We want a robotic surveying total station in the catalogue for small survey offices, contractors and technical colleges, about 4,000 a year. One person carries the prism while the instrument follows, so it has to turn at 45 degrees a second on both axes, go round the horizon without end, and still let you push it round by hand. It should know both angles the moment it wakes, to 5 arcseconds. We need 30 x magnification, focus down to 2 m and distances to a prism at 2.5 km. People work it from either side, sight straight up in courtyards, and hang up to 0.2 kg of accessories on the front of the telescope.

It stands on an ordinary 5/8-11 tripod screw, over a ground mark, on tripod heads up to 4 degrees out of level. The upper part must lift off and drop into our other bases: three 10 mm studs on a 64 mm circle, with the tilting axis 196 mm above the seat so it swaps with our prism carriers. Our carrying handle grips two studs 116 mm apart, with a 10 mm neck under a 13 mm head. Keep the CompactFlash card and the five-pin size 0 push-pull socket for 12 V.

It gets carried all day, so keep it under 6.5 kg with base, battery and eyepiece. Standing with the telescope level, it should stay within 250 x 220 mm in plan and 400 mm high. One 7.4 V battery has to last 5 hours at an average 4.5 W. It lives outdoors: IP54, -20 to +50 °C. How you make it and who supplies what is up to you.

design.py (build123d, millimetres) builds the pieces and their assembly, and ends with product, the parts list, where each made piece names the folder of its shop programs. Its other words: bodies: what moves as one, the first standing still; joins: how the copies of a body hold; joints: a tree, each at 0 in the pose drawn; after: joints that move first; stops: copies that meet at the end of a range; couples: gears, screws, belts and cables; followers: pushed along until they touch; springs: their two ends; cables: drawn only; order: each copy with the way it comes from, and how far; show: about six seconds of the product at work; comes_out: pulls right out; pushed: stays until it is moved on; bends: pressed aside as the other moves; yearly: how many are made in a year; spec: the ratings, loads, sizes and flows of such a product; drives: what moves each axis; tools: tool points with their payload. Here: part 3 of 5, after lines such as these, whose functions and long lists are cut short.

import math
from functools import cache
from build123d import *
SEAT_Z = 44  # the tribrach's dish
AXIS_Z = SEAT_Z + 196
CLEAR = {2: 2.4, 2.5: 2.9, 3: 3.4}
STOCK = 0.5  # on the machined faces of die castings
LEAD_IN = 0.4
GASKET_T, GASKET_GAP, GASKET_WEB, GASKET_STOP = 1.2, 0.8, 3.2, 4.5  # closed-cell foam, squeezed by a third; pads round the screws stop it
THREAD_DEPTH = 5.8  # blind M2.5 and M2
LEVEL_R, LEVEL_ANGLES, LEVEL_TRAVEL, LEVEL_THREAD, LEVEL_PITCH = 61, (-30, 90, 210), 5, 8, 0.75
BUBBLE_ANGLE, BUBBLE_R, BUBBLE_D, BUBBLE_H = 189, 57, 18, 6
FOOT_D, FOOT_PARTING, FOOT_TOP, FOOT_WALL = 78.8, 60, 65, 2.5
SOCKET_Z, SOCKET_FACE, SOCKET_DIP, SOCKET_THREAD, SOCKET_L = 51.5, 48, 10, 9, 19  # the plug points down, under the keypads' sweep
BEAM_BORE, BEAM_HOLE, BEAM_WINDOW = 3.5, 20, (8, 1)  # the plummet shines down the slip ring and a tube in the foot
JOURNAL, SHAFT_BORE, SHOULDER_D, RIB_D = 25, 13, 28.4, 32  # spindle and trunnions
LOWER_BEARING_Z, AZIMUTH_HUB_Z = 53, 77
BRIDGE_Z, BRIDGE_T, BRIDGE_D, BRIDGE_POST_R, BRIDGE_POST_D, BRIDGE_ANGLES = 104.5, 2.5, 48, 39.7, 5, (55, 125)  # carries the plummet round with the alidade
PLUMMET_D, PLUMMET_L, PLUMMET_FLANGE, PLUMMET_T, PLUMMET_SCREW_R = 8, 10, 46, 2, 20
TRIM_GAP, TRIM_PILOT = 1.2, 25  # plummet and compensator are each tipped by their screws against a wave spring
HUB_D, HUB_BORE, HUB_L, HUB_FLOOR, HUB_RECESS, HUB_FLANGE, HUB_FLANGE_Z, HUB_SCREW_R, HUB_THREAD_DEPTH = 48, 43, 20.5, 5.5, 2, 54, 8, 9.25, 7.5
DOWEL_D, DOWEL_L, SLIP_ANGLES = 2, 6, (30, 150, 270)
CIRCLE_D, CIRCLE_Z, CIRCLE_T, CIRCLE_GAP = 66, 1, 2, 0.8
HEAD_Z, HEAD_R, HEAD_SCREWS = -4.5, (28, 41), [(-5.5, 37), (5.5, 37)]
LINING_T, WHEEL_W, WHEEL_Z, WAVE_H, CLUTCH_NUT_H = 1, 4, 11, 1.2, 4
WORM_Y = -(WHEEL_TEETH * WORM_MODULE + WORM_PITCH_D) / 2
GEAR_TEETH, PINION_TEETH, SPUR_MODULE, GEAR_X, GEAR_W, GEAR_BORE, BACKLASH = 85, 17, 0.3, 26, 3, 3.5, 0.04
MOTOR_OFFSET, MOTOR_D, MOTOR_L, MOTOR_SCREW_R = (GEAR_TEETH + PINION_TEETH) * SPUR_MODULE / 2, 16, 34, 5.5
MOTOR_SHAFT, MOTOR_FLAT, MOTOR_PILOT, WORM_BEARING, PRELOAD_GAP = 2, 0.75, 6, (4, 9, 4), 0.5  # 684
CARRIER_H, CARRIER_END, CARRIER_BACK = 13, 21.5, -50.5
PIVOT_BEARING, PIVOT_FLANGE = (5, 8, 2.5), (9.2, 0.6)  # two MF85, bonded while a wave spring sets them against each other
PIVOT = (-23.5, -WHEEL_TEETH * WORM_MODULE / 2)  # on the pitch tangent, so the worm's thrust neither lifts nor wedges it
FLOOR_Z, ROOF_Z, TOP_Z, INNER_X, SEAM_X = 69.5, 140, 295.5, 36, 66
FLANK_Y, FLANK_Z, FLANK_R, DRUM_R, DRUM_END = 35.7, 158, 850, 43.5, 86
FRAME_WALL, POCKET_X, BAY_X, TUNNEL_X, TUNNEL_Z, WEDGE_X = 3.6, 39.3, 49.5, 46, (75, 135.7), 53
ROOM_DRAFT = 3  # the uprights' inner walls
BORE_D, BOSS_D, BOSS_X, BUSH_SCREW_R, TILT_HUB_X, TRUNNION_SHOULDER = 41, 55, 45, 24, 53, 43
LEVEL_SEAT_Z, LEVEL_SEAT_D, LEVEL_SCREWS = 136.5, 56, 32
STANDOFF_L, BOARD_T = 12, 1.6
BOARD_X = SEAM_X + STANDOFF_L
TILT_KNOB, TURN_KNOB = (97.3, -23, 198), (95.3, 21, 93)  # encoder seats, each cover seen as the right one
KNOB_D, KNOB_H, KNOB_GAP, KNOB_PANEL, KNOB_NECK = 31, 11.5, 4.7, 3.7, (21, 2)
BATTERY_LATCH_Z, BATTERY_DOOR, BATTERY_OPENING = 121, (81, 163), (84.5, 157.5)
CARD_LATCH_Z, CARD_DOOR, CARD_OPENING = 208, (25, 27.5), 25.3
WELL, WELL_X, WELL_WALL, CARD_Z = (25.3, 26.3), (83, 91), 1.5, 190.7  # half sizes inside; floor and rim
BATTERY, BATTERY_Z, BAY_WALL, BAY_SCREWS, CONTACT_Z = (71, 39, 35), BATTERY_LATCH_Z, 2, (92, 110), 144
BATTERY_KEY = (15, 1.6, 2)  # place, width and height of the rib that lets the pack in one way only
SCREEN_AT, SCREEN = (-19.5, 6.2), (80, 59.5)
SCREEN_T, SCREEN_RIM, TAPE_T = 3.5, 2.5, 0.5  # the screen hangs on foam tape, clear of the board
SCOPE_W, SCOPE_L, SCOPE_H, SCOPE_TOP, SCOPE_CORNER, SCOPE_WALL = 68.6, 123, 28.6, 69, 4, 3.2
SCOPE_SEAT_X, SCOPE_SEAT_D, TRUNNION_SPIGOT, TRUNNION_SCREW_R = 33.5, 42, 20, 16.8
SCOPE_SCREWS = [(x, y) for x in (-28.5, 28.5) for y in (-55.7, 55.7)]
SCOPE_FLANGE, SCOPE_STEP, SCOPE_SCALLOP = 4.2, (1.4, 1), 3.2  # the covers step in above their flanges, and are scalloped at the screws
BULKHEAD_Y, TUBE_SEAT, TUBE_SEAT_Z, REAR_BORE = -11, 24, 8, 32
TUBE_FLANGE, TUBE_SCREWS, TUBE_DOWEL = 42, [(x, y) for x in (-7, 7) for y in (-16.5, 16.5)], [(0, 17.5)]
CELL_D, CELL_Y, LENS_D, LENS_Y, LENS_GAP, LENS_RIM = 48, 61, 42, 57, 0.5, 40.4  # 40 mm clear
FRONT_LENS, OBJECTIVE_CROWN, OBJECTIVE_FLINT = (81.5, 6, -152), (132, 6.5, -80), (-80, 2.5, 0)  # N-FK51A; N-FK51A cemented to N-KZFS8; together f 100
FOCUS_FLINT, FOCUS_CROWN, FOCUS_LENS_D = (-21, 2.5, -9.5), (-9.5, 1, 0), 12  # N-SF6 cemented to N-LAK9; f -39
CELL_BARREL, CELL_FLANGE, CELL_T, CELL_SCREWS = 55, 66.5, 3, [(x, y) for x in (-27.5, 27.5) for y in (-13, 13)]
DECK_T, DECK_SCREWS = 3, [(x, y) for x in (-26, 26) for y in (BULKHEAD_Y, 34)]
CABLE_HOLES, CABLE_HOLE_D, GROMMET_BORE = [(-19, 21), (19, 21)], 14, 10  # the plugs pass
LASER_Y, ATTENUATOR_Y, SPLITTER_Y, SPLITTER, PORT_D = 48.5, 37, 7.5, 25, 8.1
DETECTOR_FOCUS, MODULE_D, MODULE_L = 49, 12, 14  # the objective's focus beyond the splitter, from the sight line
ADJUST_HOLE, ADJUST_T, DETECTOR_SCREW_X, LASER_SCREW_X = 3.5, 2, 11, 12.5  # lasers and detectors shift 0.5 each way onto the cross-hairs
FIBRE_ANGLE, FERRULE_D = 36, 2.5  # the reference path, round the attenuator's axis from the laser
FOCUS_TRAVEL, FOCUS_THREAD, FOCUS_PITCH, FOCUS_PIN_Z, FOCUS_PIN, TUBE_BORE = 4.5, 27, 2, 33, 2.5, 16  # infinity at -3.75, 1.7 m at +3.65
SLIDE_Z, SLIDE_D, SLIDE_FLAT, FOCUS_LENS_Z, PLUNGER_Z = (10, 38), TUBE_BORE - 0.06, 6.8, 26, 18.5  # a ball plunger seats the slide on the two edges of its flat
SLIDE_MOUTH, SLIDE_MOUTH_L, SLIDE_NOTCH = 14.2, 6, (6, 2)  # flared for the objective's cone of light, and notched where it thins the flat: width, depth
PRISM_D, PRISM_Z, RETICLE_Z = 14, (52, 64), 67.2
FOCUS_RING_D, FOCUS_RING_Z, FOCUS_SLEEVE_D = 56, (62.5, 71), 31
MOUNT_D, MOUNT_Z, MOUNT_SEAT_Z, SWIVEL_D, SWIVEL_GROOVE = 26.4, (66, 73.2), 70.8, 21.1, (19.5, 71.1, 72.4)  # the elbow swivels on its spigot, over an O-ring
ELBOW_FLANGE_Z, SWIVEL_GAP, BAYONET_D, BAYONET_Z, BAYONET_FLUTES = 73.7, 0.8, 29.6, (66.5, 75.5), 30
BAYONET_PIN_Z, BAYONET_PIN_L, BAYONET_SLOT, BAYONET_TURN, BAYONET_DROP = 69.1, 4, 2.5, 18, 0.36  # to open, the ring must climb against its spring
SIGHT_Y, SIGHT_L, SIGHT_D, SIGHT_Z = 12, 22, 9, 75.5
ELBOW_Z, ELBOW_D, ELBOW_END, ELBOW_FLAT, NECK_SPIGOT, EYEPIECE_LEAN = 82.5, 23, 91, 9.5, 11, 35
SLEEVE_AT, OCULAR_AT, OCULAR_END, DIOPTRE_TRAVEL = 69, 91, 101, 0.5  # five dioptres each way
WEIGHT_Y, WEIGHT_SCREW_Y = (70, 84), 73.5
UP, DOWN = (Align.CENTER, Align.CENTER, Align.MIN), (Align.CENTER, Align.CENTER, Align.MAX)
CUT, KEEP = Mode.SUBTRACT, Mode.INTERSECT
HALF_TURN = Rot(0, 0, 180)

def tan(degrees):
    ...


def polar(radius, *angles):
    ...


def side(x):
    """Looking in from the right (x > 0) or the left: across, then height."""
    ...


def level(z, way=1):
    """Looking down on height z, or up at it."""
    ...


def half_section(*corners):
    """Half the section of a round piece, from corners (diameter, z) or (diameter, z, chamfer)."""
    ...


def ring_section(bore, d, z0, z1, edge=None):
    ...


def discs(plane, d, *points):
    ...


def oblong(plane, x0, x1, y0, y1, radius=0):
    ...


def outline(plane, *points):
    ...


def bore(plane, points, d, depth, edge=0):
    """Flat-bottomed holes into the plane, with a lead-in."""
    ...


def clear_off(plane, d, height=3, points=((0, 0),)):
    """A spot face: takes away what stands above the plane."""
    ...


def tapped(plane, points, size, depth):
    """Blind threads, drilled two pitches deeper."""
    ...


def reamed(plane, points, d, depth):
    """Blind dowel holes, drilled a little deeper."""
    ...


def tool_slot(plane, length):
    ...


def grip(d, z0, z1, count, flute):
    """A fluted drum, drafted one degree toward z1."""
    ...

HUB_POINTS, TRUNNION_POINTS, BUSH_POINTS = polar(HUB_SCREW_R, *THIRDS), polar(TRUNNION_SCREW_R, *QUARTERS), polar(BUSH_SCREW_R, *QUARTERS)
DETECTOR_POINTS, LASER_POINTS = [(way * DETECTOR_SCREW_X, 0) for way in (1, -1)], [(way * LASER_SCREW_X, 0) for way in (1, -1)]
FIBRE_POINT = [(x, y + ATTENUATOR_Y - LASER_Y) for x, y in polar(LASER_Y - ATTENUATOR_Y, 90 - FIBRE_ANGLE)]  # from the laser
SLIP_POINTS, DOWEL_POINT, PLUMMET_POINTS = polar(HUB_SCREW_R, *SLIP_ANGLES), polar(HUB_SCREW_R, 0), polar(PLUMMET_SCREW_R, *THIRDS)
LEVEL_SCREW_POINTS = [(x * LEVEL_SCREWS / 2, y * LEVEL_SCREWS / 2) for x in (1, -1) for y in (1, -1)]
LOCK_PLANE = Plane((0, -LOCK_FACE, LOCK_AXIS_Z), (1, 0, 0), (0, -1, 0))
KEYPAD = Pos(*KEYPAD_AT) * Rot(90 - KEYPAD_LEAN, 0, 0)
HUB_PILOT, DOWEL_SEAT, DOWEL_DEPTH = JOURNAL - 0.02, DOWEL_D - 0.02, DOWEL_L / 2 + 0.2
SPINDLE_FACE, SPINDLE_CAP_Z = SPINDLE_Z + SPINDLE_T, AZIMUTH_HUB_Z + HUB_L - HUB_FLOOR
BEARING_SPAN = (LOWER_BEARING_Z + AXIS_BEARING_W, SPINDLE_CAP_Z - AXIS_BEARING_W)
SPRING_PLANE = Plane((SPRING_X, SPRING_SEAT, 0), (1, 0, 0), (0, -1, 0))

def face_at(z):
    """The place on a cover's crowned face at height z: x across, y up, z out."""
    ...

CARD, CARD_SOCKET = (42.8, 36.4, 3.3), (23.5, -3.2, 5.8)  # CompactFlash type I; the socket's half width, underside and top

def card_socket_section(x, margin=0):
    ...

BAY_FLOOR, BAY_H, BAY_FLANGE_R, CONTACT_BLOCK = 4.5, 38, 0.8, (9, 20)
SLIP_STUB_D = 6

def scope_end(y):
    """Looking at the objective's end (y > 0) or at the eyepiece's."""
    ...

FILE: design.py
@cache
def scope_casting():
    height, x, y = SCOPE_H + STOCK, SCOPE_W / 2, SCOPE_L / 2
    with BuildPart() as half:
        extrude(oblong(Plane.XY, -x, x, -y, y, SCOPE_CORNER), height, taper=1)
        inner = x - SCOPE_WALL - 0.7
        extrude(oblong(Plane.XY, -inner, inner, SCOPE_WALL + 0.7 - y, BULKHEAD_Y - 3.4, 2), height, taper=-1.5, mode=CUT)
        extrude(oblong(Plane.XY, -inner, inner, BULKHEAD_Y + 3.8, y - 7, 2), height, taper=-1.5, mode=CUT)
        for way in (1, -1):  # pads for the trunnions
            extrude(oblong(Plane.XY, *sorted((way * (x - 6.8), way * (x - 1))), -19, 19, 1), height, taper=1.2)
        extrude(discs(Plane.XY, 8.4, *SCOPE_SCREWS), height, taper=1.5)
        extrude(discs(Plane.XY, 8.6, *DECK_SCREWS), height, taper=1.5)
        for at in SCOPE_SCREWS[1::2]:
            extrude(oblong(Plane.XY, *sorted((0.88 * at[0], math.copysign(x - 1, at[0]))), at[1] - 3.5, y - 4), height, taper=1.5)
        for at in DECK_SCREWS[1::2]:
            extrude(oblong(Plane.XY, *sorted((at[0], math.copysign(x - 1, at[0]))), at[1] - 2.6, at[1] + 2.6), height, taper=1.5)
    with BuildPart() as body:
        add(half.part)
        mirror(about=Plane.XY)
        extrude(discs(scope_end(y + 1), CELL_D - 0.8), -9, taper=2, mode=CUT)
        extrude(discs(scope_end(-y - 1), REAR_BORE + 0.4), -6, taper=2, mode=CUT)
        extrude(discs(scope_end(-y - 1), TUBE_SEAT + 2.8), -y - BULKHEAD_Y - 5, taper=2, mode=CUT)
    return body.part


TUBE_PLANE = Plane((0, -TUBE_SEAT_Z, 0), (-1, 0, 0), (0, 1, 0))


def make_telescope_body():
    with BuildPart() as body:
        add(scope_casting())
        Box(100, 150, 2 * SCOPE_H, mode=KEEP)
        split(bisect_by=scope_end(CELL_Y), keep=Keep.BOTTOM)
        bore(scope_end(CELL_Y), [(0, 0)], CELL_D, 7, LEAD_IN)
        tapped(scope_end(CELL_Y), CELL_SCREWS, 2.5, THREAD_DEPTH)
        clear_off(TUBE_PLANE, TUBE_FLANGE + 1, 1)
        bore(TUBE_PLANE, [(0, 0)], TUBE_SEAT, 7)
        bore(TUBE_PLANE, TUBE_SCREWS, 2.5, 8)
        reamed(TUBE_PLANE, TUBE_DOWEL, DOWEL_SEAT, DOWEL_DEPTH)
        for way in (1, -1):
            seat, rim = side(way * SCOPE_SEAT_X), level(way * SCOPE_H, way)
            clear_off(seat, SCOPE_SEAT_D)
            bore(seat, [(0, 0)], TRUNNION_SPIGOT, SCOPE_SEAT_X, LEAD_IN)
            tapped(seat, [p for p in TRUNNION_POINTS if way * p[0] < 0], 2.5, THREAD_DEPTH)
            bore(seat, [p for p in TRUNNION_POINTS if way * p[0] > 0], 2.5, 7)
            tapped(rim, SCOPE_SCREWS + [(x, way * y) for x, y in DECK_SCREWS], 2.5, THREAD_DEPTH + 1)
    return body.part


SCOPE_RIM, SCOPE_COVER_WALL = SCOPE_H + GASKET_GAP, 2
SCOPE_RIM_X, SCOPE_RIM_Y = SCOPE_W / 2 - 0.5, SCOPE_L / 2 - 0.5


def scope_cover_body(wall):
    """The cover's outer form, or its room: that runs straight down behind the flange, whose corners are solid."""
    x, y, ledge = SCOPE_RIM_X - wall, SCOPE_RIM_Y - wall, SCOPE_RIM + SCOPE_FLANGE * (not wall)
    rim = lambda z, inset_x, inset_y: oblong(level(z), inset_x - x, x - inset_x, inset_y - y, y - inset_y, SCOPE_CORNER - wall)
    with BuildPart() as body:
        loft([rim(ledge, *SCOPE_STEP), rim(SCOPE_TOP - wall, SCOPE_STEP[0] + 0.5, 3)], ruled=True)
        if not wall:
            fillet(body.edges().group_by(Axis.Z)[-1], 2.8)
            extrude(rim(SCOPE_RIM, 0, 0), SCOPE_FLANGE, taper=1)
        for at in SCOPE_SCREWS:
            across_x, along_y = [sorted((a - math.copysign(SCOPE_SCALLOP + wall, a), a + math.copysign(20, a))) for a in at]
            extrude(oblong(level(ledge), *across_x, *along_y, SCOPE_SCALLOP + wall), SCOPE_TOP, taper=-0.6, mode=CUT)
        if wall == SCOPE_COVER_WALL:
            walls = body.faces().sort_by(SortBy.AREA)[-6:]
            fillet((walls.edges() + body.edges().group_by(Axis.Z)[-1]).filter_by(lambda e: e.center().Z > ledge + 1), wall / 2)
    return body.part


def make_telescope_cover():
    with BuildPart() as cover:
        add(scope_cover_body(0))
        add(scope_cover_body(SCOPE_COVER_WALL), mode=CUT)
        extrude(discs(level(SCOPE_RIM), GASKET_STOP, *SCOPE_SCREWS), -GASKET_GAP, taper=2)
        bore(level(SCOPE_RIM + SCOPE_FLANGE), SCOPE_SCREWS, 5, SCOPE_FLANGE - SCOPE_COVER_WALL)
        bore(level(SCOPE_RIM + SCOPE_COVER_WALL), SCOPE_SCREWS, CLEAR[2.5], SCOPE_COVER_WALL + GASKET_GAP)
        extrude(oblong(level(SCOPE_TOP), -3.1, 3.1, SIGHT_Y - SIGHT_L / 2 - 0.1, SIGHT_Y + SIGHT_L / 2 + 0.1), -0.5, mode=CUT)
    return cover.part


def make_telescope_gasket():
    with BuildPart() as gasket:
        with BuildSketch():
            RectangleRounded(2 * SCOPE_RIM_X, 2 * SCOPE_RIM_Y, SCOPE_CORNER)
            Rectangle(2 * (SCOPE_RIM_X - GASKET_WEB), 2 * (SCOPE_RIM_Y - GASKET_WEB), mode=CUT)
            with Locations(*SCOPE_SCREWS):
                Circle(SCOPE_RIM_X - SCOPE_SCREWS[-1][0] - 0.05)
                Circle(GASKET_STOP / 2, mode=CUT)
        extrude(amount=GASKET_T)
    return gasket.part


def make_coarse_sight():
    drop = SIGHT_Z - SCOPE_TOP + 0.5
    with BuildPart() as sight:  # z along the sight
        Cylinder(SIGHT_D / 2, SIGHT_L)
        extrude(outline(Plane.XY, (-3, -drop), (3, -drop), (3.1, -3), (-3.1, -3)), SIGHT_L / 2, both=True)
        extrude(discs(level(-SIGHT_L / 2), 5.8), SIGHT_L, taper=0.6, mode=CUT)
    return sight.part


ADJUST_POINTS = [(x, y + SPLITTER_Y) for x, y in DETECTOR_POINTS] + [(x, y + LASER_Y) for x, y in LASER_POINTS]


def deck_outline():
    with BuildSketch() as sketch:
        Polygon((-29.6, -15), (29.6, -15), (29.6, 39), (15, 54), (-15, 54), (-29.6, 39), align=None)
        fillet(sketch.vertices(), 2)
        with Locations(*DECK_SCREWS):
            Circle(1.5, mode=CUT)
        with Locations((0, ATTENUATOR_Y)):
            Circle(PORT_D / 2, mode=CUT)
        with Locations((0, SPLITTER_Y)):
            Circle(MODULE_D / 2 - 1, mode=CUT)
        with Locations((0, LASER_Y)):
            SlotCenterPoint(Vector(FIBRE_POINT[0]) / 2, (0, 0), 4.5, mode=CUT)
        with Locations(*CABLE_HOLES):
            Circle(CABLE_HOLE_D / 2, mode=CUT)
    return sketch.sketch


def make_optics_deck():
    with BuildPart() as deck:
        extrude(deck_outline(), DECK_T)
        bore(level(DECK_T), ADJUST_POINTS, 2.5, DECK_T)
    return deck.part


def make_laser_plate():
    with BuildPart() as plate:
        with BuildSketch():
            RectangleRounded(2 * LASER_SCREW_X + 7, 12, 3)
            Circle(PORT_D / 2, mode=CUT)
            with Locations(*LASER_POINTS):
                Circle(ADJUST_HOLE / 2, mode=CUT)
            with Locations(*FIBRE_POINT):
                Circle(FERRULE_D / 2 + 0.05, mode=CUT)
        extrude(amount=ADJUST_T)
    return plate.part


DETECTOR_Z = DETECTOR_FOCUS - SCOPE_H - DECK_T  # above the deck
DETECTOR_MOUNT_D = 15.4
DETECTOR_PLANE = Plane(Rot(0, 0, -45) * Pos(0, 0, DETECTOR_Z) * side(DETECTOR_MOUNT_D / 2).location)

def make_detector_mount():
    flange, top = 2 * DETECTOR_SCREW_X + 6, DETECTOR_Z + 3
    with BuildPart() as mount:  # the detector slides in it to the focus, and a set screw holds it
        revolve(half_section((MODULE_D, 0), (flange, 0, 0.3), (flange, ADJUST_T, 0.3), (DETECTOR_MOUNT_D, ADJUST_T), (DETECTOR_MOUNT_D, top, 0.3), (MODULE_D, top)), Axis.Z)
        bore(level(ADJUST_T), DETECTOR_POINTS, ADJUST_HOLE, ADJUST_T)
        bore(DETECTOR_PLANE, [(0, 0)], 2, 3)
    return mount.part


def sag(radius, d):
    """How far a lens face at this diameter lies behind its vertex."""
    return radius and radius - math.copysign(math.sqrt(radius ** 2 - d ** 2 / 4), radius)


CELL_THREAD, CELL_END, CELL_NOSE = 44, 77, 50
CROWN_Y = LENS_Y + OBJECTIVE_FLINT[1] + OBJECTIVE_CROWN[1]  # front vertices
FRONT_LENS_Y = CROWN_Y + LENS_GAP + FRONT_LENS[1]
LENS_SPACER_Y = (CROWN_Y - sag(OBJECTIVE_CROWN[0], LENS_RIM), CROWN_Y + LENS_GAP - sag(FRONT_LENS[2], LENS_RIM))
LENS_RING_Y, LENS_RING_NOSE, LENS_RING_L = FRONT_LENS_Y - sag(FRONT_LENS[0], LENS_RIM), 2, 6
CELL_RELIEF, CELL_THREAD_END = 70, 76


def cell_blank():
    with BuildPart() as cell:  # z along the sight line, outward
        revolve(half_section((40, LENS_Y - 2), (CELL_D - 0.03, LENS_Y - 2, 0.5), (CELL_D - 0.03, CELL_Y), (CELL_FLANGE, CELL_Y, 0.3), (CELL_FLANGE, CELL_Y + CELL_T, 0.3),
                             (CELL_BARREL, CELL_Y + CELL_T), (CELL_BARREL, WEIGHT_Y[0], 0.5), (CELL_NOSE, WEIGHT_Y[0]), (CELL_NOSE, CELL_END, 0.5),
                             (CELL_THREAD + 1, CELL_END, 0.3), (CELL_THREAD + 1, CELL_THREAD_END), (CELL_THREAD, CELL_THREAD_END), (CELL_THREAD, CELL_RELIEF), (LENS_D + 0.04, CELL_RELIEF),
                             (LENS_D + 0.04, LENS_Y), (40, LENS_Y)), Axis.Z)
    return cell.part


CELL_FLAT = CELL_BARREL / 2 + 0.5


def make_objective_cell():
    with BuildPart() as cell:  # the flats keep the flange off the covers
        add(cell_blank())
        Box(CELL_FLANGE + 1, 2 * CELL_FLAT, 2 * CELL_END + 1, mode=KEEP)
        bore(level(CELL_Y + CELL_T), CELL_SCREWS, CLEAR[2.5], CELL_T)
    return cell.part


def make_lens_spacer():
    with BuildPart() as spacer:
        revolve(ring_section(LENS_RIM, LENS_D, *LENS_SPACER_Y), Axis.Z)
    return spacer.part


def make_lens_ring():
    nose = LENS_D - 0.1
    with BuildPart() as ring:  # M44 x 0.75
        revolve(half_section((LENS_RIM, 0), (nose, 0), (nose, LENS_RING_NOSE), (CELL_THREAD, LENS_RING_NOSE, 0.4), (CELL_THREAD, LENS_RING_L, 0.4), (LENS_RIM, LENS_RING_L)), Axis.Z)
        tool_slot(level(LENS_RING_L), CELL_THREAD + 1)
    return ring.part


WEIGHT_D = 64
WEIGHT_PLANE = Plane((0, WEIGHT_D / 2, WEIGHT_SCREW_Y), (1, 0, 0), (0, 1, 0))


def make_counterweight():
    with BuildPart() as weight:  # balances the diagonal eyepiece
        revolve(ring_section(CELL_NOSE + 0.1, WEIGHT_D, *WEIGHT_Y, 0.6), Axis.Z)
        bore(WEIGHT_PLANE, [(0, 0)], 3, 8)
    return weight.part


CUBE_SEAT, TUBE_STEP, TUBE_END, TUBE_D = SPLITTER / 2 - SPLITTER_Y, 47, 70.2, 22
TUBE_FRONT, CUBE_SLOT, PLUNGER_PLANE = CUBE_SEAT - 2, SPLITTER + 0.2, Plane((0, TUBE_D / 2, PLUNGER_Z), (1, 0, 0), (0, 1, 0))  # the slot has room for the cement
FOCUS_SLOT_W, FOCUS_PIN_AT, FOCUS_PIN_THREAD, FOCUS_PIN_L = FOCUS_PIN + 0.1, 4.3, 3, 8


def pin_plane(radius):
    """Looking down on the focus pin, as a driver does through the telescope's open top."""
    return Plane((0, radius, FOCUS_PIN_Z), (-1, 0, 0), (0, 1, 0))


def focus_tube_blank():
    with BuildPart() as blank:
        revolve(half_section((TUBE_BORE, TUBE_FRONT), (TUBE_FLANGE, TUBE_FRONT, 0.3), (TUBE_FLANGE, TUBE_SEAT_Z, 0.3), (TUBE_SEAT - 0.02, TUBE_SEAT_Z), (TUBE_SEAT - 0.02, 15, 0.5), (TUBE_D - 0.04, 15),
                             (TUBE_D - 0.04, TUBE_STEP, 0.3), (19.96, TUBE_STEP), (19.96, MOUNT_Z[0], 0.2), (16.9, MOUNT_Z[0]), (16.9, MOUNT_Z[0] + 1.3), (18, MOUNT_Z[0] + 1.3), (18, TUBE_END, 0.5),
                             (12, TUBE_END), (12, RETICLE_Z), (10, RETICLE_Z), (10, PRISM_Z[1]), (PRISM_D, PRISM_Z[1]), (PRISM_D, TUBE_STEP - 2), (TUBE_BORE, TUBE_STEP - 2)), Axis.Z)
    return blank.part


def make_focus_tube():
    with BuildPart() as tube:
        add(focus_tube_blank())
        extrude(oblong(level(CUBE_SEAT), -CUBE_SLOT / 2, CUBE_SLOT / 2, -TUBE_FLANGE, TUBE_FLANGE), TUBE_FRONT - CUBE_SEAT, mode=CUT)
        bore(level(TUBE_SEAT_Z), TUBE_SCREWS, CLEAR[2.5], TUBE_SEAT_Z)
        bore(level(TUBE_SEAT_Z), TUBE_DOWEL, DOWEL_D, TUBE_SEAT_Z)
        bore(PLUNGER_PLANE, [(0, 0)], 4, 5)
        with BuildSketch(pin_plane(0)):
            SlotOverall(2 * FOCUS_TRAVEL + FOCUS_PIN, FOCUS_SLOT_W, rotation=90)
        extrude(amount=TUBE_D, mode=CUT)
    return tube.part


def focus_slide_blank():
    (front, rear), seat = SLIDE_Z, FOCUS_LENS_D + 0.05
    with BuildPart() as blank:
        revolve(half_section((SLIDE_MOUTH, front), (SLIDE_D, front, 0.3), (SLIDE_D, rear, 0.3), (10, rear), (10, FOCUS_LENS_Z), (seat, FOCUS_LENS_Z), (seat, front + SLIDE_MOUTH_L)), Axis.Z)
    return blank.part


SLIDE_PLANE = Plane((0, -SLIDE_FLAT, 0), (0, 0, 1), (0, -1, 0))


def make_focus_slide():
    width, depth = SLIDE_NOTCH
    with BuildPart() as slide:
        add(focus_slide_blank())
        split(bisect_by=Plane.ZX.offset(-SLIDE_FLAT))
        with BuildSketch(SLIDE_PLANE), Locations((SLIDE_Z[0], 0)):
            SlotOverall(2 * SLIDE_MOUTH_L, width)
        extrude(amount=-depth, mode=CUT)
        bore(pin_plane(TUBE_BORE / 2), [(0, 0)], FOCUS_PIN, 4)
    return slide.part


def make_focus_nut():
    with BuildPart() as nut:  # clear of the tube, so that only the slide guides the lens
        revolve(half_section((TUBE_D + 0.2, FOCUS_PIN_Z - 4, 0.3), (FOCUS_THREAD, FOCUS_PIN_Z - 4, 1), (FOCUS_THREAD, FOCUS_PIN_Z + 4, 1), (TUBE_D + 0.2, FOCUS_PIN_Z + 4, 0.3)), Axis.Z)
        bore(pin_plane(FOCUS_THREAD / 2), [(0, 0)], FOCUS_PIN, 4)
    return nut.part


FOCUS_SLEEVE_Z = (21, MOUNT_Z[0] - 0.06)


def make_focus_sleeve():
    with BuildPart() as sleeve:
        revolve(half_section((FOCUS_THREAD, FOCUS_SLEEVE_Z[0]), (FOCUS_SLEEVE_D, FOCUS_SLEEVE_Z[0], 0.5), (FOCUS_SLEEVE_D, FOCUS_RING_Z[0]), (FOCUS_SLEEVE_D - 1.92, FOCUS_RING_Z[0]), (FOCUS_SLEEVE_D - 1.92, FOCUS_SLEEVE_Z[1], 0.4),
                             (20, FOCUS_SLEEVE_Z[1], 0.3), (20, TUBE_STEP + 0.06, 0.3), (FOCUS_THREAD, TUBE_STEP + 0.06)), Axis.Z)
    return sleeve.part


def make_focus_ring():
    low, high = FOCUS_RING_Z
    hole = FOCUS_SLEEVE_D - 2
    with BuildPart() as ring:
        grip(FOCUS_RING_D, low, high - 2.5, 60, 1.5)
        revolve(half_section((0, high - 2.5), (FOCUS_RING_D - 1.6, high - 2.5), (FOCUS_RING_D - 5, high - 1.3), (hole + 6, high), (0, high)), Axis.Z)
        revolve(half_section((hole + 4.8, low), (FOCUS_RING_D - 5.4, low), (FOCUS_RING_D - 5.8, high - 3.6, 0.5), (hole + 5.2, high - 2.2, 0.5)), Axis.Z, mode=CUT)
        bore(level(low, -1), [(0, 0)], hole, high - low, LEAD_IN)
        extrude(discs(level(low + 3.3), BAYONET_D + 0.8), high - low, taper=-1, mode=CUT)
    return ring.part


FLUTE_D, FLUTE_DEPTH, BAYONET_FLUTE_L = 3, 0.4, 4.2
BAYONET_PIN_DEPTH = BAYONET_PIN_L - (BAYONET_D - MOUNT_D) / 2 + 0.2
MOUNT_PLANES = [Plane(Pos(0, 0, BAYONET_PIN_Z) * side(way * MOUNT_D / 2).location) for way in (1, -1)]


def flute_points(d, count):
    return polar((d + FLUTE_D) / 2 - FLUTE_DEPTH, *[360 * k / count for k in range(count)])


def make_eyepiece_mount():
    (front, rear), (groove, low, high), spigot = MOUNT_Z, SWIVEL_GROOVE, SWIVEL_D - 0.04
    with BuildPart() as mount:  # M18 x 0.75; stays on the focus tube, where it holds the focus sleeve
        revolve(half_section((18, front), (MOUNT_D, front, 0.3), (MOUNT_D, MOUNT_SEAT_Z, 0.3), (spigot, MOUNT_SEAT_Z), (spigot, low), (groove, low), (groove, high), (spigot, high), (spigot, rear, 0.3), (18, rear)), Axis.Z)
        for plane in MOUNT_PLANES:
            reamed(plane, [(0, 0)], DOWEL_SEAT, BAYONET_PIN_DEPTH)
    return mount.part


BAYONET_RUN, BAYONET_SLOT_Z = (MOUNT_D + BAYONET_D) / 4 * math.sin(math.radians(BAYONET_TURN / 2)), BAYONET_PIN_Z + (BAYONET_SLOT - DOWEL_D) / 2
BAYONET_PATH = [(-BAYONET_RUN, BAYONET_Z[0] - BAYONET_SLOT), (-BAYONET_RUN, BAYONET_SLOT_Z + BAYONET_DROP), (BAYONET_RUN, BAYONET_SLOT_Z)]  # in, open, shut


def bayonet_blank():
    (front, rear), skirt, lip = BAYONET_Z, MOUNT_D + 0.1, ELBOW_FLANGE_Z + SWIVEL_GAP
    with BuildPart() as blank:
        revolve(half_section((skirt, front, 0.3), (BAYONET_D, front, 0.2), (BAYONET_D, rear, 0.5), (ELBOW_D + 0.3, rear), (ELBOW_D + 0.3, lip), (skirt, lip)), Axis.Z)
    return blank.part


def make_bayonet_ring():
    with BuildPart() as ring:  # captive on the elbow, under the eyepiece's neck; turned open, it lifts off with the eyepiece
        add(bayonet_blank())
        bore(level(BAYONET_Z[1]), flute_points(BAYONET_D, BAYONET_FLUTES), FLUTE_D, BAYONET_FLUTE_L)
        for way in (1, -1):
            with BuildSketch(side(way * BAYONET_D / 2)):
                for start, end in zip(BAYONET_PATH, BAYONET_PATH[1:]):
                    SlotCenterPoint((Vector(start) + Vector(end)) / 2, end, BAYONET_SLOT)
            extrude(amount=-3, mode=CUT)
    return ring.part


ELBOW_PLANE, ELBOW_BORE, ELBOW_FLOOR = Plane((0, ELBOW_FLAT, ELBOW_Z), (-1, 0, 0), (0, 1, 0)), 14, ELBOW_Z + 6.3


def make_elbow():
    floor = MOUNT_Z[1] + 0.1
    with BuildPart() as elbow:  # the tube leaves along +y; a wave washer under the bayonet ring presses its flange onto the mount
        revolve(half_section((SWIVEL_D, MOUNT_SEAT_Z, 0.3), (MOUNT_D, MOUNT_SEAT_Z, 0.3), (MOUNT_D, ELBOW_FLANGE_Z), (ELBOW_D, ELBOW_FLANGE_Z), (ELBOW_D, ELBOW_END - 3.4), (ELBOW_D - 2, ELBOW_END - 1.3),
                             (ELBOW_D - 6, ELBOW_END), (0, ELBOW_END), (0, ELBOW_FLOOR), (ELBOW_BORE, ELBOW_FLOOR), (ELBOW_BORE, floor), (SWIVEL_D, floor)), Axis.Z)
        clear_off(ELBOW_PLANE, 13.5)
        bore(ELBOW_PLANE, [(0, 0)], NECK_SPIGOT, ELBOW_FLAT - 2)  # M11 x 0.5
    return elbow.part


RELAY_AT, EYE_LENS_AT, NECK_PITCH = 27, 97.2, 0.5  # telescope 253 mm, relay 1.19 x, eye lens 10 mm: 30 x
NECK_BORE, NECK_RELIEF, EYE_CONE, EYE_CONE_L = 8.5, NECK_SPIGOT - 0.8, 9.5, 2.5  # neck and eye lens's seat are wide enough for the field of 1.5 degrees


def make_eyepiece_tube():
    with BuildPart() as tube:  # z from the sight line
        revolve(half_section((NECK_BORE, 6.2), (NECK_SPIGOT, 6.2, 0.3), (NECK_SPIGOT, ELBOW_FLAT - 1.3), (NECK_RELIEF, ELBOW_FLAT - 1.3), (NECK_RELIEF, ELBOW_FLAT), (13, ELBOW_FLAT), (13, 18), (17, 20), (17, SLEEVE_AT), (13.9, SLEEVE_AT),
                             (13.9, SLEEVE_AT + 1.3), (15, SLEEVE_AT + 1.3), (15, SLEEVE_AT + 6, 0.4), (12.1, SLEEVE_AT + 6), (12.1, RELAY_AT), (10, RELAY_AT), (10, 12), (NECK_BORE, 12)), Axis.Z)
    return tube.part


SLEEVE_D, SLEEVE_BORE, SLEEVE_END, DIOPTRE_STOP, DIOPTRE_GROOVE, DIOPTRE_SEAL = 20, 15.6, OCULAR_AT - DIOPTRE_TRAVEL - 0.1, 85, 13.5, 88.4
DIOPTRE_LOW, DIOPTRE_HIGH, OCULAR_FRONT, OCULAR_D, OCULAR_FLUTES = DIOPTRE_STOP - 1 - DIOPTRE_TRAVEL, DIOPTRE_STOP + 1 + DIOPTRE_TRAVEL, 78, 24, 24
DIOPTRE_PLANE = Plane((0, -SLEEVE_D / 2, DIOPTRE_STOP), (1, 0, 0), (0, -1, 0))


def make_eyepiece_sleeve():
    with BuildPart() as sleeve:
        revolve(half_section((15, SLEEVE_AT), (17.4, SLEEVE_AT), (SLEEVE_D, SLEEVE_AT + 6), (SLEEVE_D, SLEEVE_END, 0.3), (SLEEVE_BORE, SLEEVE_END, 0.4), (SLEEVE_BORE, DIOPTRE_LOW), (15, DIOPTRE_LOW)), Axis.Z)
        bore(DIOPTRE_PLANE, [(0, 0)], 2, 3)
    return sleeve.part


def ocular_blank():
    land, low, high = SLEEVE_BORE - 0.1, DIOPTRE_SEAL - 0.7, DIOPTRE_SEAL + 0.7
    with BuildPart() as blank:  # one groove for the stop screw, one for the O-ring that gives it drag
        revolve(half_section((12.1, OCULAR_FRONT), (15, OCULAR_FRONT, 0.4), (15, DIOPTRE_LOW), (DIOPTRE_GROOVE, DIOPTRE_LOW), (DIOPTRE_GROOVE, DIOPTRE_HIGH), (land, DIOPTRE_HIGH), (land, low), (14, low), (14, high),
                             (land, high), (land, OCULAR_AT), (OCULAR_D, OCULAR_AT, 0.8), (OCULAR_D, OCULAR_END, 1.2), (7, OCULAR_END, 0.8), (7, EYE_LENS_AT + EYE_CONE_L), (EYE_CONE, EYE_LENS_AT), (12.1, EYE_LENS_AT)), Axis.Z)
    return blank.part


def make_ocular():
    with BuildPart() as ocular:
        add(ocular_blank())
        bore(level(OCULAR_END), flute_points(OCULAR_D, OCULAR_FLUTES), FLUTE_D, OCULAR_END - OCULAR_AT)
    return ocular.part


# ---------------------------------------------------------------- standard parts

def socket(z, across_flats, depth):
    with BuildSketch(level(z)) as hexagon:
        RegularPolygon(across_flats / 2, 6, major_radius=False)
    extrude(hexagon.sketch, -depth, mode=CUT)


def cross_recess(z, span, depth):
    with Locations((0, 0, z)):
        Box(span, span / 4, depth, align=DOWN, mode=CUT)
        Box(span / 4, span, depth, align=DOWN, mode=CUT)


def cap_screw(d, length):
    head, key = {2: (3.8, 1.5), 2.5: (4.5, 2), 3: (5.5, 2.5)}[d]
    with BuildPart() as screw:  # ISO 4762
        revolve(half_section((0, -length), (d, -length, 0.12 * d), (d, 0), (head, 0), (head, d, 0.1 * d), (0, d)), Axis.Z)
        socket(d, key, 0.55 * d)
    return screw.part


def button_screw(d, length):
    head, height, key = {2.5: (4.7, 1.5, 1.5), 4: (7.6, 2.2, 2.5)}[d]
    with BuildPart() as screw:  # ISO 7380
        revolve(half_section((0, -length), (d, -length, 0.12 * d), (d, 0), (head, 0), (head, 0.2 * height), (0.8 * head, 0.65 * height), (0.5 * head, height), (0, height)), Axis.Z)
        socket(height, key, 0.6 * height)
    return screw.part


def pan_screw(d, length, point=0):
    head, height = {2: (4, 1.6), 2.2: (4.2, 1.8), 2.5: (5, 2.1), 3: (5.6, 2.4)}[d]
    tip = [(0.4, -length), (d, point - length)] if point else [(d, -length, 0.12 * d)]
    with BuildPart() as screw:  # ISO 7045, or ISO 7049 with a point
        revolve(half_section((0, -length), *tip, (d, 0), (head, 0), (head, 0.5 * height), (0.6 * head, height), (0, height)), Axis.Z)
        cross_recess(height, 0.5 * head, 0.6 * height)
    return screw.part


def make_countersunk_screw():
    with BuildPart() as screw:  # ISO 10642 M3 x 8
        revolve(half_section((0, -8), (3, -8, 0.3), (3, -1.86), (6.72, 0), (0, 0)), Axis.Z)
        socket(0, 2, 1.3)
    return screw.part


def set_screw(d, length):
    with BuildPart() as screw:  # ISO 4026
        revolve(half_section((0, -length), (d, -length, 0.15 * d), (d, 0, 0.1 * d), (0, 0)), Axis.Z)
        socket(0, d / 2, 1.5)
    return screw.part


def washer(hole, d, thickness):
    with BuildPart() as ring:
        revolve(ring_section(hole, d, 0, thickness), Axis.Z)
    return ring.part


def bearing_rings(hole, d, width, between):
    track = lambda d: [(d, 0), (d, width / 2 - 0.5), (d + 1, width / 2), (d, width / 2 + 0.5), (d, width)]
    rings = []
    for plain, raceway in ((hole, between - 0.05), (d, between + 0.05)):
        with BuildPart() as ring:
            revolve(half_section((plain, width), (plain, 0), *track(raceway)), Axis.Z)
        rings.append(ring.part)
    return rings


def flanged_bearing_rings():
    """The flange's outer face lies on z = 0."""
    inner, plain = bearing_rings(*PIVOT_BEARING, 6.2)
    with BuildPart() as outer:
        add(plain)
        revolve(ring_section(PIVOT_BEARING[1], PIVOT_FLANGE[0], 0, PIVOT_FLANGE[1]), Axis.Z)
    return inner, outer.part


def make_focus_pin():
    shank = FOCUS_PIN - 0.02
    with BuildPart() as pin:  # ISO 2342; z = 0 at the thread's tip
        revolve(half_section((0, 0), (FOCUS_PIN, 0, 0.3), (FOCUS_PIN, FOCUS_PIN_THREAD), (shank, FOCUS_PIN_THREAD), (shank, FOCUS_PIN_L, 0.2), (0, FOCUS_PIN_L)), Axis.Z)
        extrude(oblong(level(FOCUS_PIN_L), -0.2, 0.2, -FOCUS_PIN, FOCUS_PIN), -0.9, mode=CUT)
    return pin.part


def dowel(d, length):
    with BuildPart() as pin:
        revolve(ring_section(0, d, 0, length, 0.2), Axis.Z)
    return pin.part


def make_standoff():
    with BuildPart() as standoff:  # M2.5, male and female
        with BuildSketch():
            RegularPolygon(2.5, 6, major_radius=False, rotation=30)
        extrude(amount=STANDOFF_L)
        Cylinder(1.25, 6, align=DOWN)
        bore(level(STANDOFF_L), [(0, 0)], 2.5, 6)
    return standoff.part


def hexagon_nut(d, across_flats, height):
    with BuildPart() as nut:
        with BuildSketch():
            RegularPolygon(across_flats / 2, 6, major_radius=False)
            Circle(d / 2, mode=CUT)
        extrude(amount=height)
    return nut.part


def wave_washer(hole, d, thickness, gap, waves=3):
    with BuildPart() as spring:
        with BuildSketch(Plane.XZ) as strip:
            with Locations(((hole + d) / 4, thickness / 2 - 0.1)):
                Rectangle((d - hole) / 2, thickness)
        steps = [(k * 45 / waves, (gap + 0.2 - thickness) * (1 + math.cos(math.radians(45 * k))) / 2) for k in range(8 * waves + 1)]
        for half in (steps[:4 * waves + 1], steps[4 * waves:]):
            loft([strip.sketch.moved(Pos(0, 0, z) * Rot(0, 0, a)) for a, z in half], ruled=True)
    return spring.part


def o_ring(hole, cord):
    with BuildPart() as ring:
        Torus((hole + cord) / 2, cord / 2)
    return ring.part


def make_grommet():
    hole = CABLE_HOLE_D
    with BuildPart() as grommet:  # z = 0 on the panel
        revolve(half_section((GROMMET_BORE, -DECK_T - 1, 0.3), (hole + 1.6, -DECK_T - 1, 0.6), (hole + 1.6, -DECK_T), (hole, -DECK_T), (hole, 0), (hole + 2.6, 0), (hole + 2.6, 1, 0.4), (GROMMET_BORE, 1, 0.3)), Axis.Z)
    return grommet.part


CLIP_W, CLIP_BASE_T, CLIP_HOOP, CLIP_LEAD_Z = 8, 1.5, (1.5, 3, 1), 2.25  # hoop: bore, outside, mouth
CLIP_X = SEAM_X - 1 - CLIP_W / 2
CLIP_WALL_R = DRUM_R - FRAME_WALL - (SEAM_X + STOCK - CLIP_X) * tan(ROOM_DRAFT)


def make_cable_clip():
    hole, hoop, mouth = CLIP_HOOP
    with BuildPart() as clip:  # the lead runs along x; the adhesive pad takes the curve of the drum's wall
        Box(CLIP_W, CLIP_W, CLIP_BASE_T, align=UP)
        extrude(discs(Plane.XZ, 2 * CLIP_WALL_R, (0, CLIP_WALL_R)), CLIP_W, both=True, mode=KEEP)
        extrude(discs(Plane.YZ, hoop, (0, CLIP_LEAD_Z)), CLIP_W / 4, both=True)
        extrude(discs(Plane.YZ, hole, (0, CLIP_LEAD_Z)), CLIP_W, both=True, mode=CUT)
        extrude(oblong(level(CLIP_LEAD_Z), -CLIP_W, CLIP_W, -mouth / 2, mouth / 2), hoop, mode=CUT)
    return clip.part


PLUNGER_L, PLUNGER_BALL, PLUNGER_STROKE = 9, 2.5, 0.8  # M4; fitted, it is pressed in by half its stroke


def make_plunger_body():
    with BuildPart() as body:  # z = 0 at its mouth
        revolve(half_section((0, -PLUNGER_L), (4, -PLUNGER_L, 0.3), (4, 0, 0.3), (PLUNGER_BALL - 0.1, 0), (PLUNGER_BALL - 0.1, -0.15), (PLUNGER_BALL + 0.1, -0.15), (PLUNGER_BALL + 0.1, -5.5), (0, -5.5)), Axis.Z)
        extrude(oblong(level(-PLUNGER_L), -2, 2, -0.3, 0.3), 0.7, mode=CUT)
    return body.part


def make_plunger_ball():
    with BuildPart() as ball, Locations((0, 0, PLUNGER_STROKE - PLUNGER_BALL / 2)):
        Sphere(PLUNGER_BALL / 2)
    return ball.part


# ---------------------------------------------------------------- bought units

def make_bubble_level():
    with BuildPart() as vial:
        revolve(half_section((0, 0), (BUBBLE_D, 0), (BUBBLE_D, BUBBLE_H, 0.5), (BUBBLE_D - 4, BUBBLE_H), (BUBBLE_D - 4, BUBBLE_H - 0.8), (0, BUBBLE_H - 0.3)), Axis.Z)
    return vial.part


def make_socket():
    with BuildPart() as body:  # push-pull size 0, M9 x 0.6
        revolve(half_section((0, -SOCKET_L), (5.5, -SOCKET_L), (5.5, -16), (SOCKET_THREAD, -16, 0.4), (SOCKET_THREAD, 0), (10, 0), (10, 1.5, 0.3), (7, 1.5), (7, -8.5), (0, -8.5)), Axis.Z)
    return body.part


def make_plummet():
    with BuildPart() as laser:
        revolve(half_section((0, 1), (4, 1), (4, 0), (PLUMMET_D - 0.06, 0, 0.3), (PLUMMET_D - 0.06, PLUMMET_L, 0.3), (0, PLUMMET_L)), Axis.Z)
    return laser.part


FUSE_AT, FUSE = (26.5, 15, SEAT_Z + FOOT_WALL), (4, 11)  # beside the socket
SLIP_L, SLIP_STUB = 18, 5


def make_slip_ring_body():
    with BuildPart() as body:
        revolve(half_section((BEAM_BORE, -SLIP_L), (SHAFT_BORE - 0.3, -SLIP_L, 0.5), (SHAFT_BORE - 0.3, 0), (SHAFT_BORE + 0.8, 0), (SHAFT_BORE + 0.8, 1), (SLIP_STUB_D + 0.1, 1), (SLIP_STUB_D + 0.1, -10), (BEAM_BORE, -10)), Axis.Z)
        with BuildSketch(), PolarLocations(HUB_SCREW_R - 1.2, 3, SLIP_ANGLES[0]):
            SlotCenterToCenter(2.4, 4.8)
        extrude(amount=1)
        bore(level(1), SLIP_POINTS, 2.2, 1)
    return body.part


def make_slip_ring_rotor():
    return washer(BEAM_BORE, SLIP_STUB_D, 9.9 + 1 + SLIP_STUB)


def make_code_circle():
    return washer(HUB_D, CIRCLE_D, CIRCLE_T)


HEAD_TOP, HEAD_SPLIT, HEAD_SEAT, HEAD_PLUG = HUB_FLANGE_Z - 0.4, CIRCLE_Z - CIRCLE_GAP, HEAD_Z + 7, (-2.4, 2.4, 37, HEAD_R[1])


def make_read_head():
    with BuildPart() as head:  # LED and line sensor, under the circle
        extrude(oblong(level(HEAD_Z), -9, 9, *HEAD_R, 1.5), HEAD_SPLIT - HEAD_Z)
        extrude(oblong(level(HEAD_SPLIT), *HEAD_PLUG), HEAD_TOP - HEAD_SPLIT)
        bore(level(HEAD_SPLIT), HEAD_SCREWS, 2.7, HEAD_SPLIT - HEAD_Z)
    return head.part


def make_head_mirror():
    with BuildPart() as roof:  # folds the light back through the circle
        extrude(oblong(level(HEAD_SPLIT), -9, 9, *HEAD_R, 1.5), HEAD_TOP - HEAD_SPLIT)
        extrude(oblong(level(HEAD_SPLIT), -10, 10, 20, CIRCLE_D / 2 + 1), CIRCLE_T + 2 * CIRCLE_GAP, mode=CUT)
        extrude(oblong(level(HEAD_SPLIT), HEAD_PLUG[0] - 0.1, HEAD_PLUG[1] + 0.1, HEAD_PLUG[2] - 0.1, HEAD_R[1]), HEAD_TOP, mode=CUT)
        bore(level(HEAD_TOP), HEAD_SCREWS, 5, HEAD_TOP - HEAD_SEAT)
        bore(level(HEAD_SEAT), HEAD_SCREWS, 2.7, 3)
    return roof.part


TILT_SENSOR_H = 17


def make_compensator():
    with BuildPart() as cell:  # z = 0 on its flange; its four screws trim it level to the standing axis, and are then sealed with lacquer
        revolve(half_section((0, -TILT_SENSOR_H), (30, -TILT_SENSOR_H, 2), (30, -4), (LEVEL_SEAT_D - 2, -4), (LEVEL_SEAT_D - 2, 0, 0.5), (TRIM_PILOT, 0), (TRIM_PILOT, TRIM_GAP - 0.4), (0, TRIM_GAP - 0.4)), Axis.Z)
        bore(level(0), LEVEL_SCREW_POINTS, 3, 4)
    return cell.part


def make_motor_stator():
    with BuildPart() as motor:  # with its encoder at the rear
        revolve(half_section((0, -MOTOR_L), (MOTOR_D, -MOTOR_L, 0.5), (MOTOR_D, -27), (MOTOR_D - 0.8, -26.5), (MOTOR_D, -26), (MOTOR_D, 0, 0.4), (MOTOR_PILOT - 0.02, 0), (MOTOR_PILOT - 0.02, 1), (2.06, 1), (2.06, -3), (12, -3), (12, -24), (0, -24)), Axis.Z)
        bore(level(0), [(MOTOR_SCREW_R, 0), (-MOTOR_SCREW_R, 0)], 2, 2.7)
    return motor.part


def make_motor_rotor():
    with BuildPart() as rotor:
        tip = GEAR_X + GEAR_W + 0.3 - CARRIER_END
        revolve(half_section((0, -23.9), (11.6, -23.9), (11.6, -3.1), (MOTOR_SHAFT, -3.1), (MOTOR_SHAFT, tip, 0.2), (0, tip)), Axis.Z)
        extrude(oblong(level(tip), -1, 1, MOTOR_FLAT, 2), -GEAR_W - 0.6, mode=CUT)
    return rotor.part


def make_encoder_body():
    with BuildPart() as body:  # 9 mm size, M7 bush
        Box(9.6, 9.6, 7, align=DOWN)
        Cylinder(3.5, 7, align=UP)
        bore(level(7), [(0, 0)], 5.1, 10)
    return body.part


def make_encoder_shaft():
    end = KNOB_GAP + KNOB_H - 2.2
    with BuildPart() as shaft:
        revolve(half_section((0, -2.9), (5, -2.9), (5, 7.1), (6, 7.1), (6, end, 0.4), (0, end)), Axis.Z)
        extrude(oblong(level(7.5), -4, 4, 1.5, 4), end, mode=CUT)
    return shaft.part


def make_battery():
    with BuildPart() as pack:
        extrude(oblong(Plane.XY, -BATTERY[1] / 2, BATTERY[1] / 2, -BATTERY[0] / 2, BATTERY[0] / 2, 3), BATTERY[2])
        fillet(pack.edges().group_by(Axis.Z)[-1], 2)
        extrude(oblong(level(BATTERY[2]), -7, 7, -10, 10, 3), 0.4)  # its pull tab, folded flat
        y, width, height = BATTERY_KEY
        extrude(oblong(Plane.XY, BATTERY[1] / 2 - height - 0.3, BATTERY[1], y - width / 2 - 0.3, y + width / 2 + 0.3), BATTERY[2], mode=CUT)
    return pack.part


def make_battery_contacts():
    with BuildPart() as block:  # three sprung pins
        Box(CONTACT_BLOCK[1], CONTACT_BLOCK[0], BAY_WALL, align=UP)
        with Locations((0, 0, BAY_WALL)):
            Box(CONTACT_BLOCK[1] + 2, CONTACT_BLOCK[0] + 2, 1, align=UP)
            with GridLocations(6, 1, 3, 1):
                Cylinder(1.2, BAY_FLOOR - BAY_WALL, align=UP)
    return block.part


def make_screen():
    with BuildPart() as screen:
        Box(SCREEN[0] + 2 * SCREEN_RIM, SCREEN[1] + 2 * SCREEN_RIM, SCREEN_T, align=DOWN)
    return screen.part


CARD_END = 90  # the seated card stands out of the socket; the button pushes it 4 further


def make_card_socket():
    face, pins = WELL_X[0] + WELL_WALL, CARD_END - CARD[1]
    with BuildPart() as holder:  # as in the right cover; a closed housing that guides the whole card
        extrude(card_socket_section(face), pins - 6 - face)
        extrude(card_socket_section(face, 1), 1)
        extrude(oblong(side(face + 1), -CARD[0] / 2 - 0.1, CARD[0] / 2 + 0.1, CARD_Z - CARD[2] / 2 - 0.1, CARD_Z + CARD[2] / 2 + 0.1), pins - face - 1, mode=CUT)
        extrude(oblong(side(face), 12, 20, CARD_Z + 2.6, CARD_Z + 5.4, 1), CARD_END - face)
    return holder.part


def lens(d, first, thickness, second):
    """z along the light, from the first vertex."""
    with BuildPart() as glass:
        with BuildSketch(Plane.XZ):
            with BuildLine():
                rims = [(d / 2, z + sag(radius, d)) for z, radius in ((0, first), (thickness, second))]
                for z, radius, rim in zip((0, thickness), (first, second), rims):
                    TangentArc((0, z), rim, tangent=(1, 0)) if radius else Line((0, z), rim)
                Line(*rims)
                Line((0, 0), (0, thickness))
            make_face()
        revolve(axis=Axis.Z)
    return glass.part


def small_lens(thickness, bulge):
    """A 12 mm lens with one flat face."""
    return lens(12, 0, thickness + bulge, -(6 ** 2 + bulge ** 2) / (2 * bulge))


def make_exit_prism():
    with BuildPart() as prism:  # its two coatings cross on the sight line, between the lasers, and turn each toward the objective
        Box(6, 6, LENS_Y - LASER_Y + 3, align=UP)
    return prism.part


def make_splitter():
    with BuildPart() as cube:
        Box(SPLITTER, SPLITTER, SPLITTER)
    return cube.part


def diagonal_rod(keep_glass):
    """The light enters along +z, is turned by the roof and leaves along +y; z = 0 on the tube's axis."""
    half = 6
    with BuildPart() as roof:
        Box(2 * ELBOW_BORE, 2 * ELBOW_BORE, 2 * ELBOW_BORE)
        for way in (1, -1):
            split(bisect_by=Plane((0, 0, 0), z_dir=(way * math.sqrt(2), 1, -1)))
    with BuildPart() as rod:
        extrude(discs(level(-half), ELBOW_BORE - 0.06), half + ELBOW_FLOOR - ELBOW_Z)
        split(bisect_by=Plane.ZX.offset(half), keep=Keep.BOTTOM)
        add(roof.part, mode=KEEP if keep_glass else CUT)
        if not keep_glass:
            split(bisect_by=level(2 - half))
    return rod.part


def make_diagonal_prism():
    return diagonal_rod(True)


def make_prism_mount():
    return diagonal_rod(False)


def make_laser():
    with BuildPart() as module:  # z = 0 on its plate
        revolve(half_section((0, -1.5), (5, -1.5), (5, -ADJUST_T), (PORT_D - 0.1, -ADJUST_T, 0.3), (PORT_D - 0.1, 0), (10, 0), (10, MODULE_L, 0.5), (0, MODULE_L)), Axis.Z)
    return module.part


DETECTOR_WINDOW = 5


def make_detector():
    front = -DETECTOR_WINDOW
    with BuildPart() as module:  # z = 0 at the chip
        revolve(half_section((0, front + 0.5), (8, front + 0.5), (8, front), (MODULE_D - 0.03, front, 0.3), (MODULE_D - 0.03, front + MODULE_L, 0.5), (0, front + MODULE_L)), Axis.Z)
    return module.part


def make_reference_prism():
    span = 2 * (LASER_Y - ATTENUATOR_Y) * math.sin(math.radians(FIBRE_ANGLE / 2))
    with BuildPart() as prism:  # turned under the laser, it sends the beam back up into the fibre
        with BuildSketch(Plane.XZ.offset((ATTENUATOR_Y - LASER_Y) * math.cos(math.radians(FIBRE_ANGLE / 2)))):
            Polygon((-span / 2 - 1.7, 0), (0, -span / 2 - 1.7), (span / 2 + 1.7, 0), align=None)
        extrude(amount=2, both=True)
    return prism.part


def make_attenuator_motor():
    with BuildPart() as motor:
        revolve(half_section((1.55, -DECK_T), (PORT_D - 0.1, -DECK_T, 0.3), (PORT_D - 0.1, 0), (10, 0), (10, 9, 0.4), (0, 9), (0, 6), (1.55, 6)), Axis.Z)
    return motor.part


FILTER_Z, FILTER_T = -DECK_T - 2.5, 1


def make_attenuator_rotor():
    with BuildPart() as rotor:
        revolve(half_section((0, FILTER_Z), (1.5, FILTER_Z), (1.5, FILTER_Z + FILTER_T), (5, FILTER_Z + FILTER_T), (5, -DECK_T - 0.1), (1.5, -DECK_T - 0.1), (1.5, 5.9), (0, 5.9)), Axis.Z)
    return rotor.part

# ---------------------------------------------------------------- places

RIGHT = Plane((0, 0, AXIS_Z), (0, 1, 0), (1, 0, 0)).location
LEFT = HALF_TURN * RIGHT
BOTH_WAYS = (Location(), HALF_TURN)
LEVELS = [Rot(0, 0, a) * Pos(LEVEL_R, 0) for a in LEVEL_ANGLES]
HUBS = [Pos(0, 0, AZIMUTH_HUB_Z), RIGHT * Pos(0, 0, TILT_HUB_X), LEFT * Pos(0, 0, TILT_HUB_X)]  # azimuth, wheel side, circle side
CAPS = [Pos(0, 0, SPINDLE_CAP_Z), *HUBS[1:]]  # where each hub sits on its shaft
CLUTCHES, CIRCLES, SLIP_RINGS = HUBS[:2], HUBS[::2], CAPS[::2]
HEADS = [HUBS[0] * Rot(0, 0, 90), HUBS[0] * Rot(0, 0, -90), HUBS[2], HUBS[2] * HALF_TURN]
CLIP = LEFT * Pos(CLIP_WALL_R, 0, CLIP_X) * Plane((0, 0, 0), (0, 1, 0), (-1, 0, tan(ROOM_DRAFT))).location
BRACKETS = [hub * Pos(0, 0, WHEEL_Z) for hub in CLUTCHES]
CARRIERS = [BRACKETS[0], BRACKETS[1] * Rot(0, 180, 0)]  # the elevation carrier is turned over, motor inward
HANDS = (1, -1)
WORMS = [carrier * Plane((0, WORM_Y, 0), (0, 1, 0), (1, 0, 0)).location for carrier in CARRIERS]
MOTORS = [worm * Pos(0, MOTOR_OFFSET, CARRIER_END) for worm in WORMS]
PIVOTS = [bracket * Pos(hand * PIVOT[0], PIVOT[1]) for bracket, hand in zip(BRACKETS, HANDS)]
SPRINGS = [carrier * SPRING_PLANE.location for carrier in CARRIERS]
KEYPADS = [turn * KEYPAD for turn in BOTH_WAYS]
KNOBS = [turn * side(x).location * Pos(y, z) for turn, (x, y, z) in zip(BOTH_WAYS, (TILT_KNOB, TURN_KNOB))]
DOORS = [face_at(BATTERY_LATCH_Z), HALF_TURN * face_at(CARD_LATCH_Z)]
BAY = side(BAY_X).location * Pos(0, BATTERY_Z)
MOTOR_BOARD, MAIN_BOARD = side(BOARD_X).location, side(-BOARD_X).location
SCOPE = Pos(0, 0, AXIS_Z)
SCOPE_HALVES = [SCOPE, SCOPE * Rot(0, 180, 0)]
DECKS = [half * Pos(0, 0, SCOPE_H + DECK_T) for half in SCOPE_HALVES]
LASERS, DETECTORS = [deck * Pos(0, LASER_Y) for deck in DECKS], [deck * Pos(0, SPLITTER_Y) for deck in DECKS]
ATTENUATOR_AXIS, TUBE_SEAT_PLACE = DECKS[0] * Pos(0, ATTENUATOR_Y), SCOPE * TUBE_PLANE.location
RANGING_BOARD = DECKS[0] * Pos(0, 0, STANDOFF_L)
EYE, FRONT = SCOPE * Rot(90, 0, 0), SCOPE * Rot(-90, 0, 0)
ELBOW = EYE * Rot(0, 0, -EYEPIECE_LEAN)
DIAGONAL = ELBOW * Pos(0, 0, ELBOW_Z) * Rot(-90, 0, 0)
LOCK, BRIDGE = LOCK_PLANE.location, Pos(0, 0, BRIDGE_Z)
FLIP = Rot(180, 0, 0)
AXIS_BEARINGS = [Pos(0, 0, LOWER_BEARING_Z), Pos(0, 0, BEARING_SPAN[1]), *[place * Pos(0, 0, TRUNNION_SHOULDER) for place in (RIGHT, LEFT)]]
PLUNGER = EYE * PLUNGER_PLANE.offset((PLUNGER_STROKE - TUBE_D + SLIDE_D) / 2).location * FLIP


def spots(places, points, z=0):
    return [place * Pos(*p[:2], z) for place in places for p in points]


# ---------------------------------------------------------------- plugs and leads

# Plugs on each board: x, y, pins, and whether the lead enters from above (0) or from the -x or +x edge
MAIN_PLUGS = {"J1": (-19.4, 118, 8, -1), "J2": (-19.4, 143.5, 7, -1), "J3": (19.4, 132, 4, 1), "J4": (-19.4, 131, 4, -1), "J5": (19.4, 144, 4, 1), "J6": (19.4, 120, 4, 1),
              "J7": (-19.4, 105, 4, -1), "J8": (19.4, 156, 4, 1), "J9": (19.4, 108, 4, 1), "J10": (-19.4, 156, 4, -1), "J11": (6, 106, 3, 0), "J12": (0, 174, 20, 0)}
MOTOR_PLUGS = {"J1": (-9, 181, 3, 0), "J2": (9, 181, 7, 0), "J3": (-7, 194, 6, 0), "J4": (9, 194, 6, 0), "J5": (0, 204, 3, 0)}
RANGING_PLUGS = {"J1": (-22.5, 4, 4, 0), "J2": (-9.5, 21.5, 3, 0), "J4": (11, 28.5, 7, 0), "J5": (23, 10, 2, 0), "J6": (21.5, -1, 6, 0), "J7": (10.5, 35.2, 2, 0)}
RANGING_COAX = {"J3": (2.5, 35), "J8": (-17.5, 21.5)}  # U.FL
KEY_PLUGS = {"J1": (-26, 18, 4, 0), "J2": (SCREEN_AT[0], 35.5, 12, 0)}
PLUG_H, COAX_H = 4.6, 1.25


def at(place, x, y, z):
    return tuple((place * Pos(x, y, z)).position)


def lead(d, body, *corners, last=None, finish="grey rubber", bend=3.1):
    """A sheathed cable along straight runs, bent at so many diameters; its end may lie on another body."""
    corners = [Vector(c) for c in corners]
    ways = [(b - a).normalized() for a, b in zip(corners, corners[1:])]
    through = [(corners[0], ways[0])]
    for corner, before, after in zip(corners[1:], ways, ways[1:]):
        reach = bend * d * tan(before.get_angle(after) / 2)
        through += [(corner - before * reach, before), (corner + after * reach, after)]
    through.append((corners[-1], ways[-1]))
    points = [[body, [round(v, 2) for v in point], [round(v, 3) for v in way]] for point, way in through]
    points[-1][0] = last or body
    return {"d": d, "finish": finish, "through": points}


def two_wires(body, apart, *corners, d=0.8, colours=("red", "black")):
    """Two leads side by side."""
    return [lead(d, body, *[Vector(c) + Vector(apart) * way / 2 for c in corners], finish=f"{colour} rubber") for way, colour in zip((-1, 1), colours)]


def from_main(plug, rise=11.5, drop=21, along=0):
    """From a plug of the main board: up from it, or round the board's edge."""
    x, y, _, edge = MAIN_PLUGS[plug]
    if not edge:
        return [at(MAIN_BOARD, x, y, BOARD_T + h) for h in (PLUG_H, rise)]
    return [at(MAIN_BOARD, edge * a, y + along, z) for a, z in ((22, BOARD_T + 2), (28, BOARD_T + 2), (28, -drop))]


def past_card(x, way):
    """Up the left upright, between the posts and beside the card's socket."""
    return [(x, way * y, z) for y, z in ((22.8, 166), (22.8, 178), (25.3, 186), (25.3, 201))]


def round_hub(step=30):
    """Along the left drum's wall and through its clip, clear of the hub and circle that turn there."""
    radius = (CLIP_WALL_R - CLIP_LEAD_Z) / math.cos(math.radians(step / 2))
    return [at(LEFT, *corner, CLIP_X + CLIP_LEAD_Z * tan(ROOM_DRAFT)) for corner in polar(radius, *[step * (k - 1.5) for k in range(4)])]
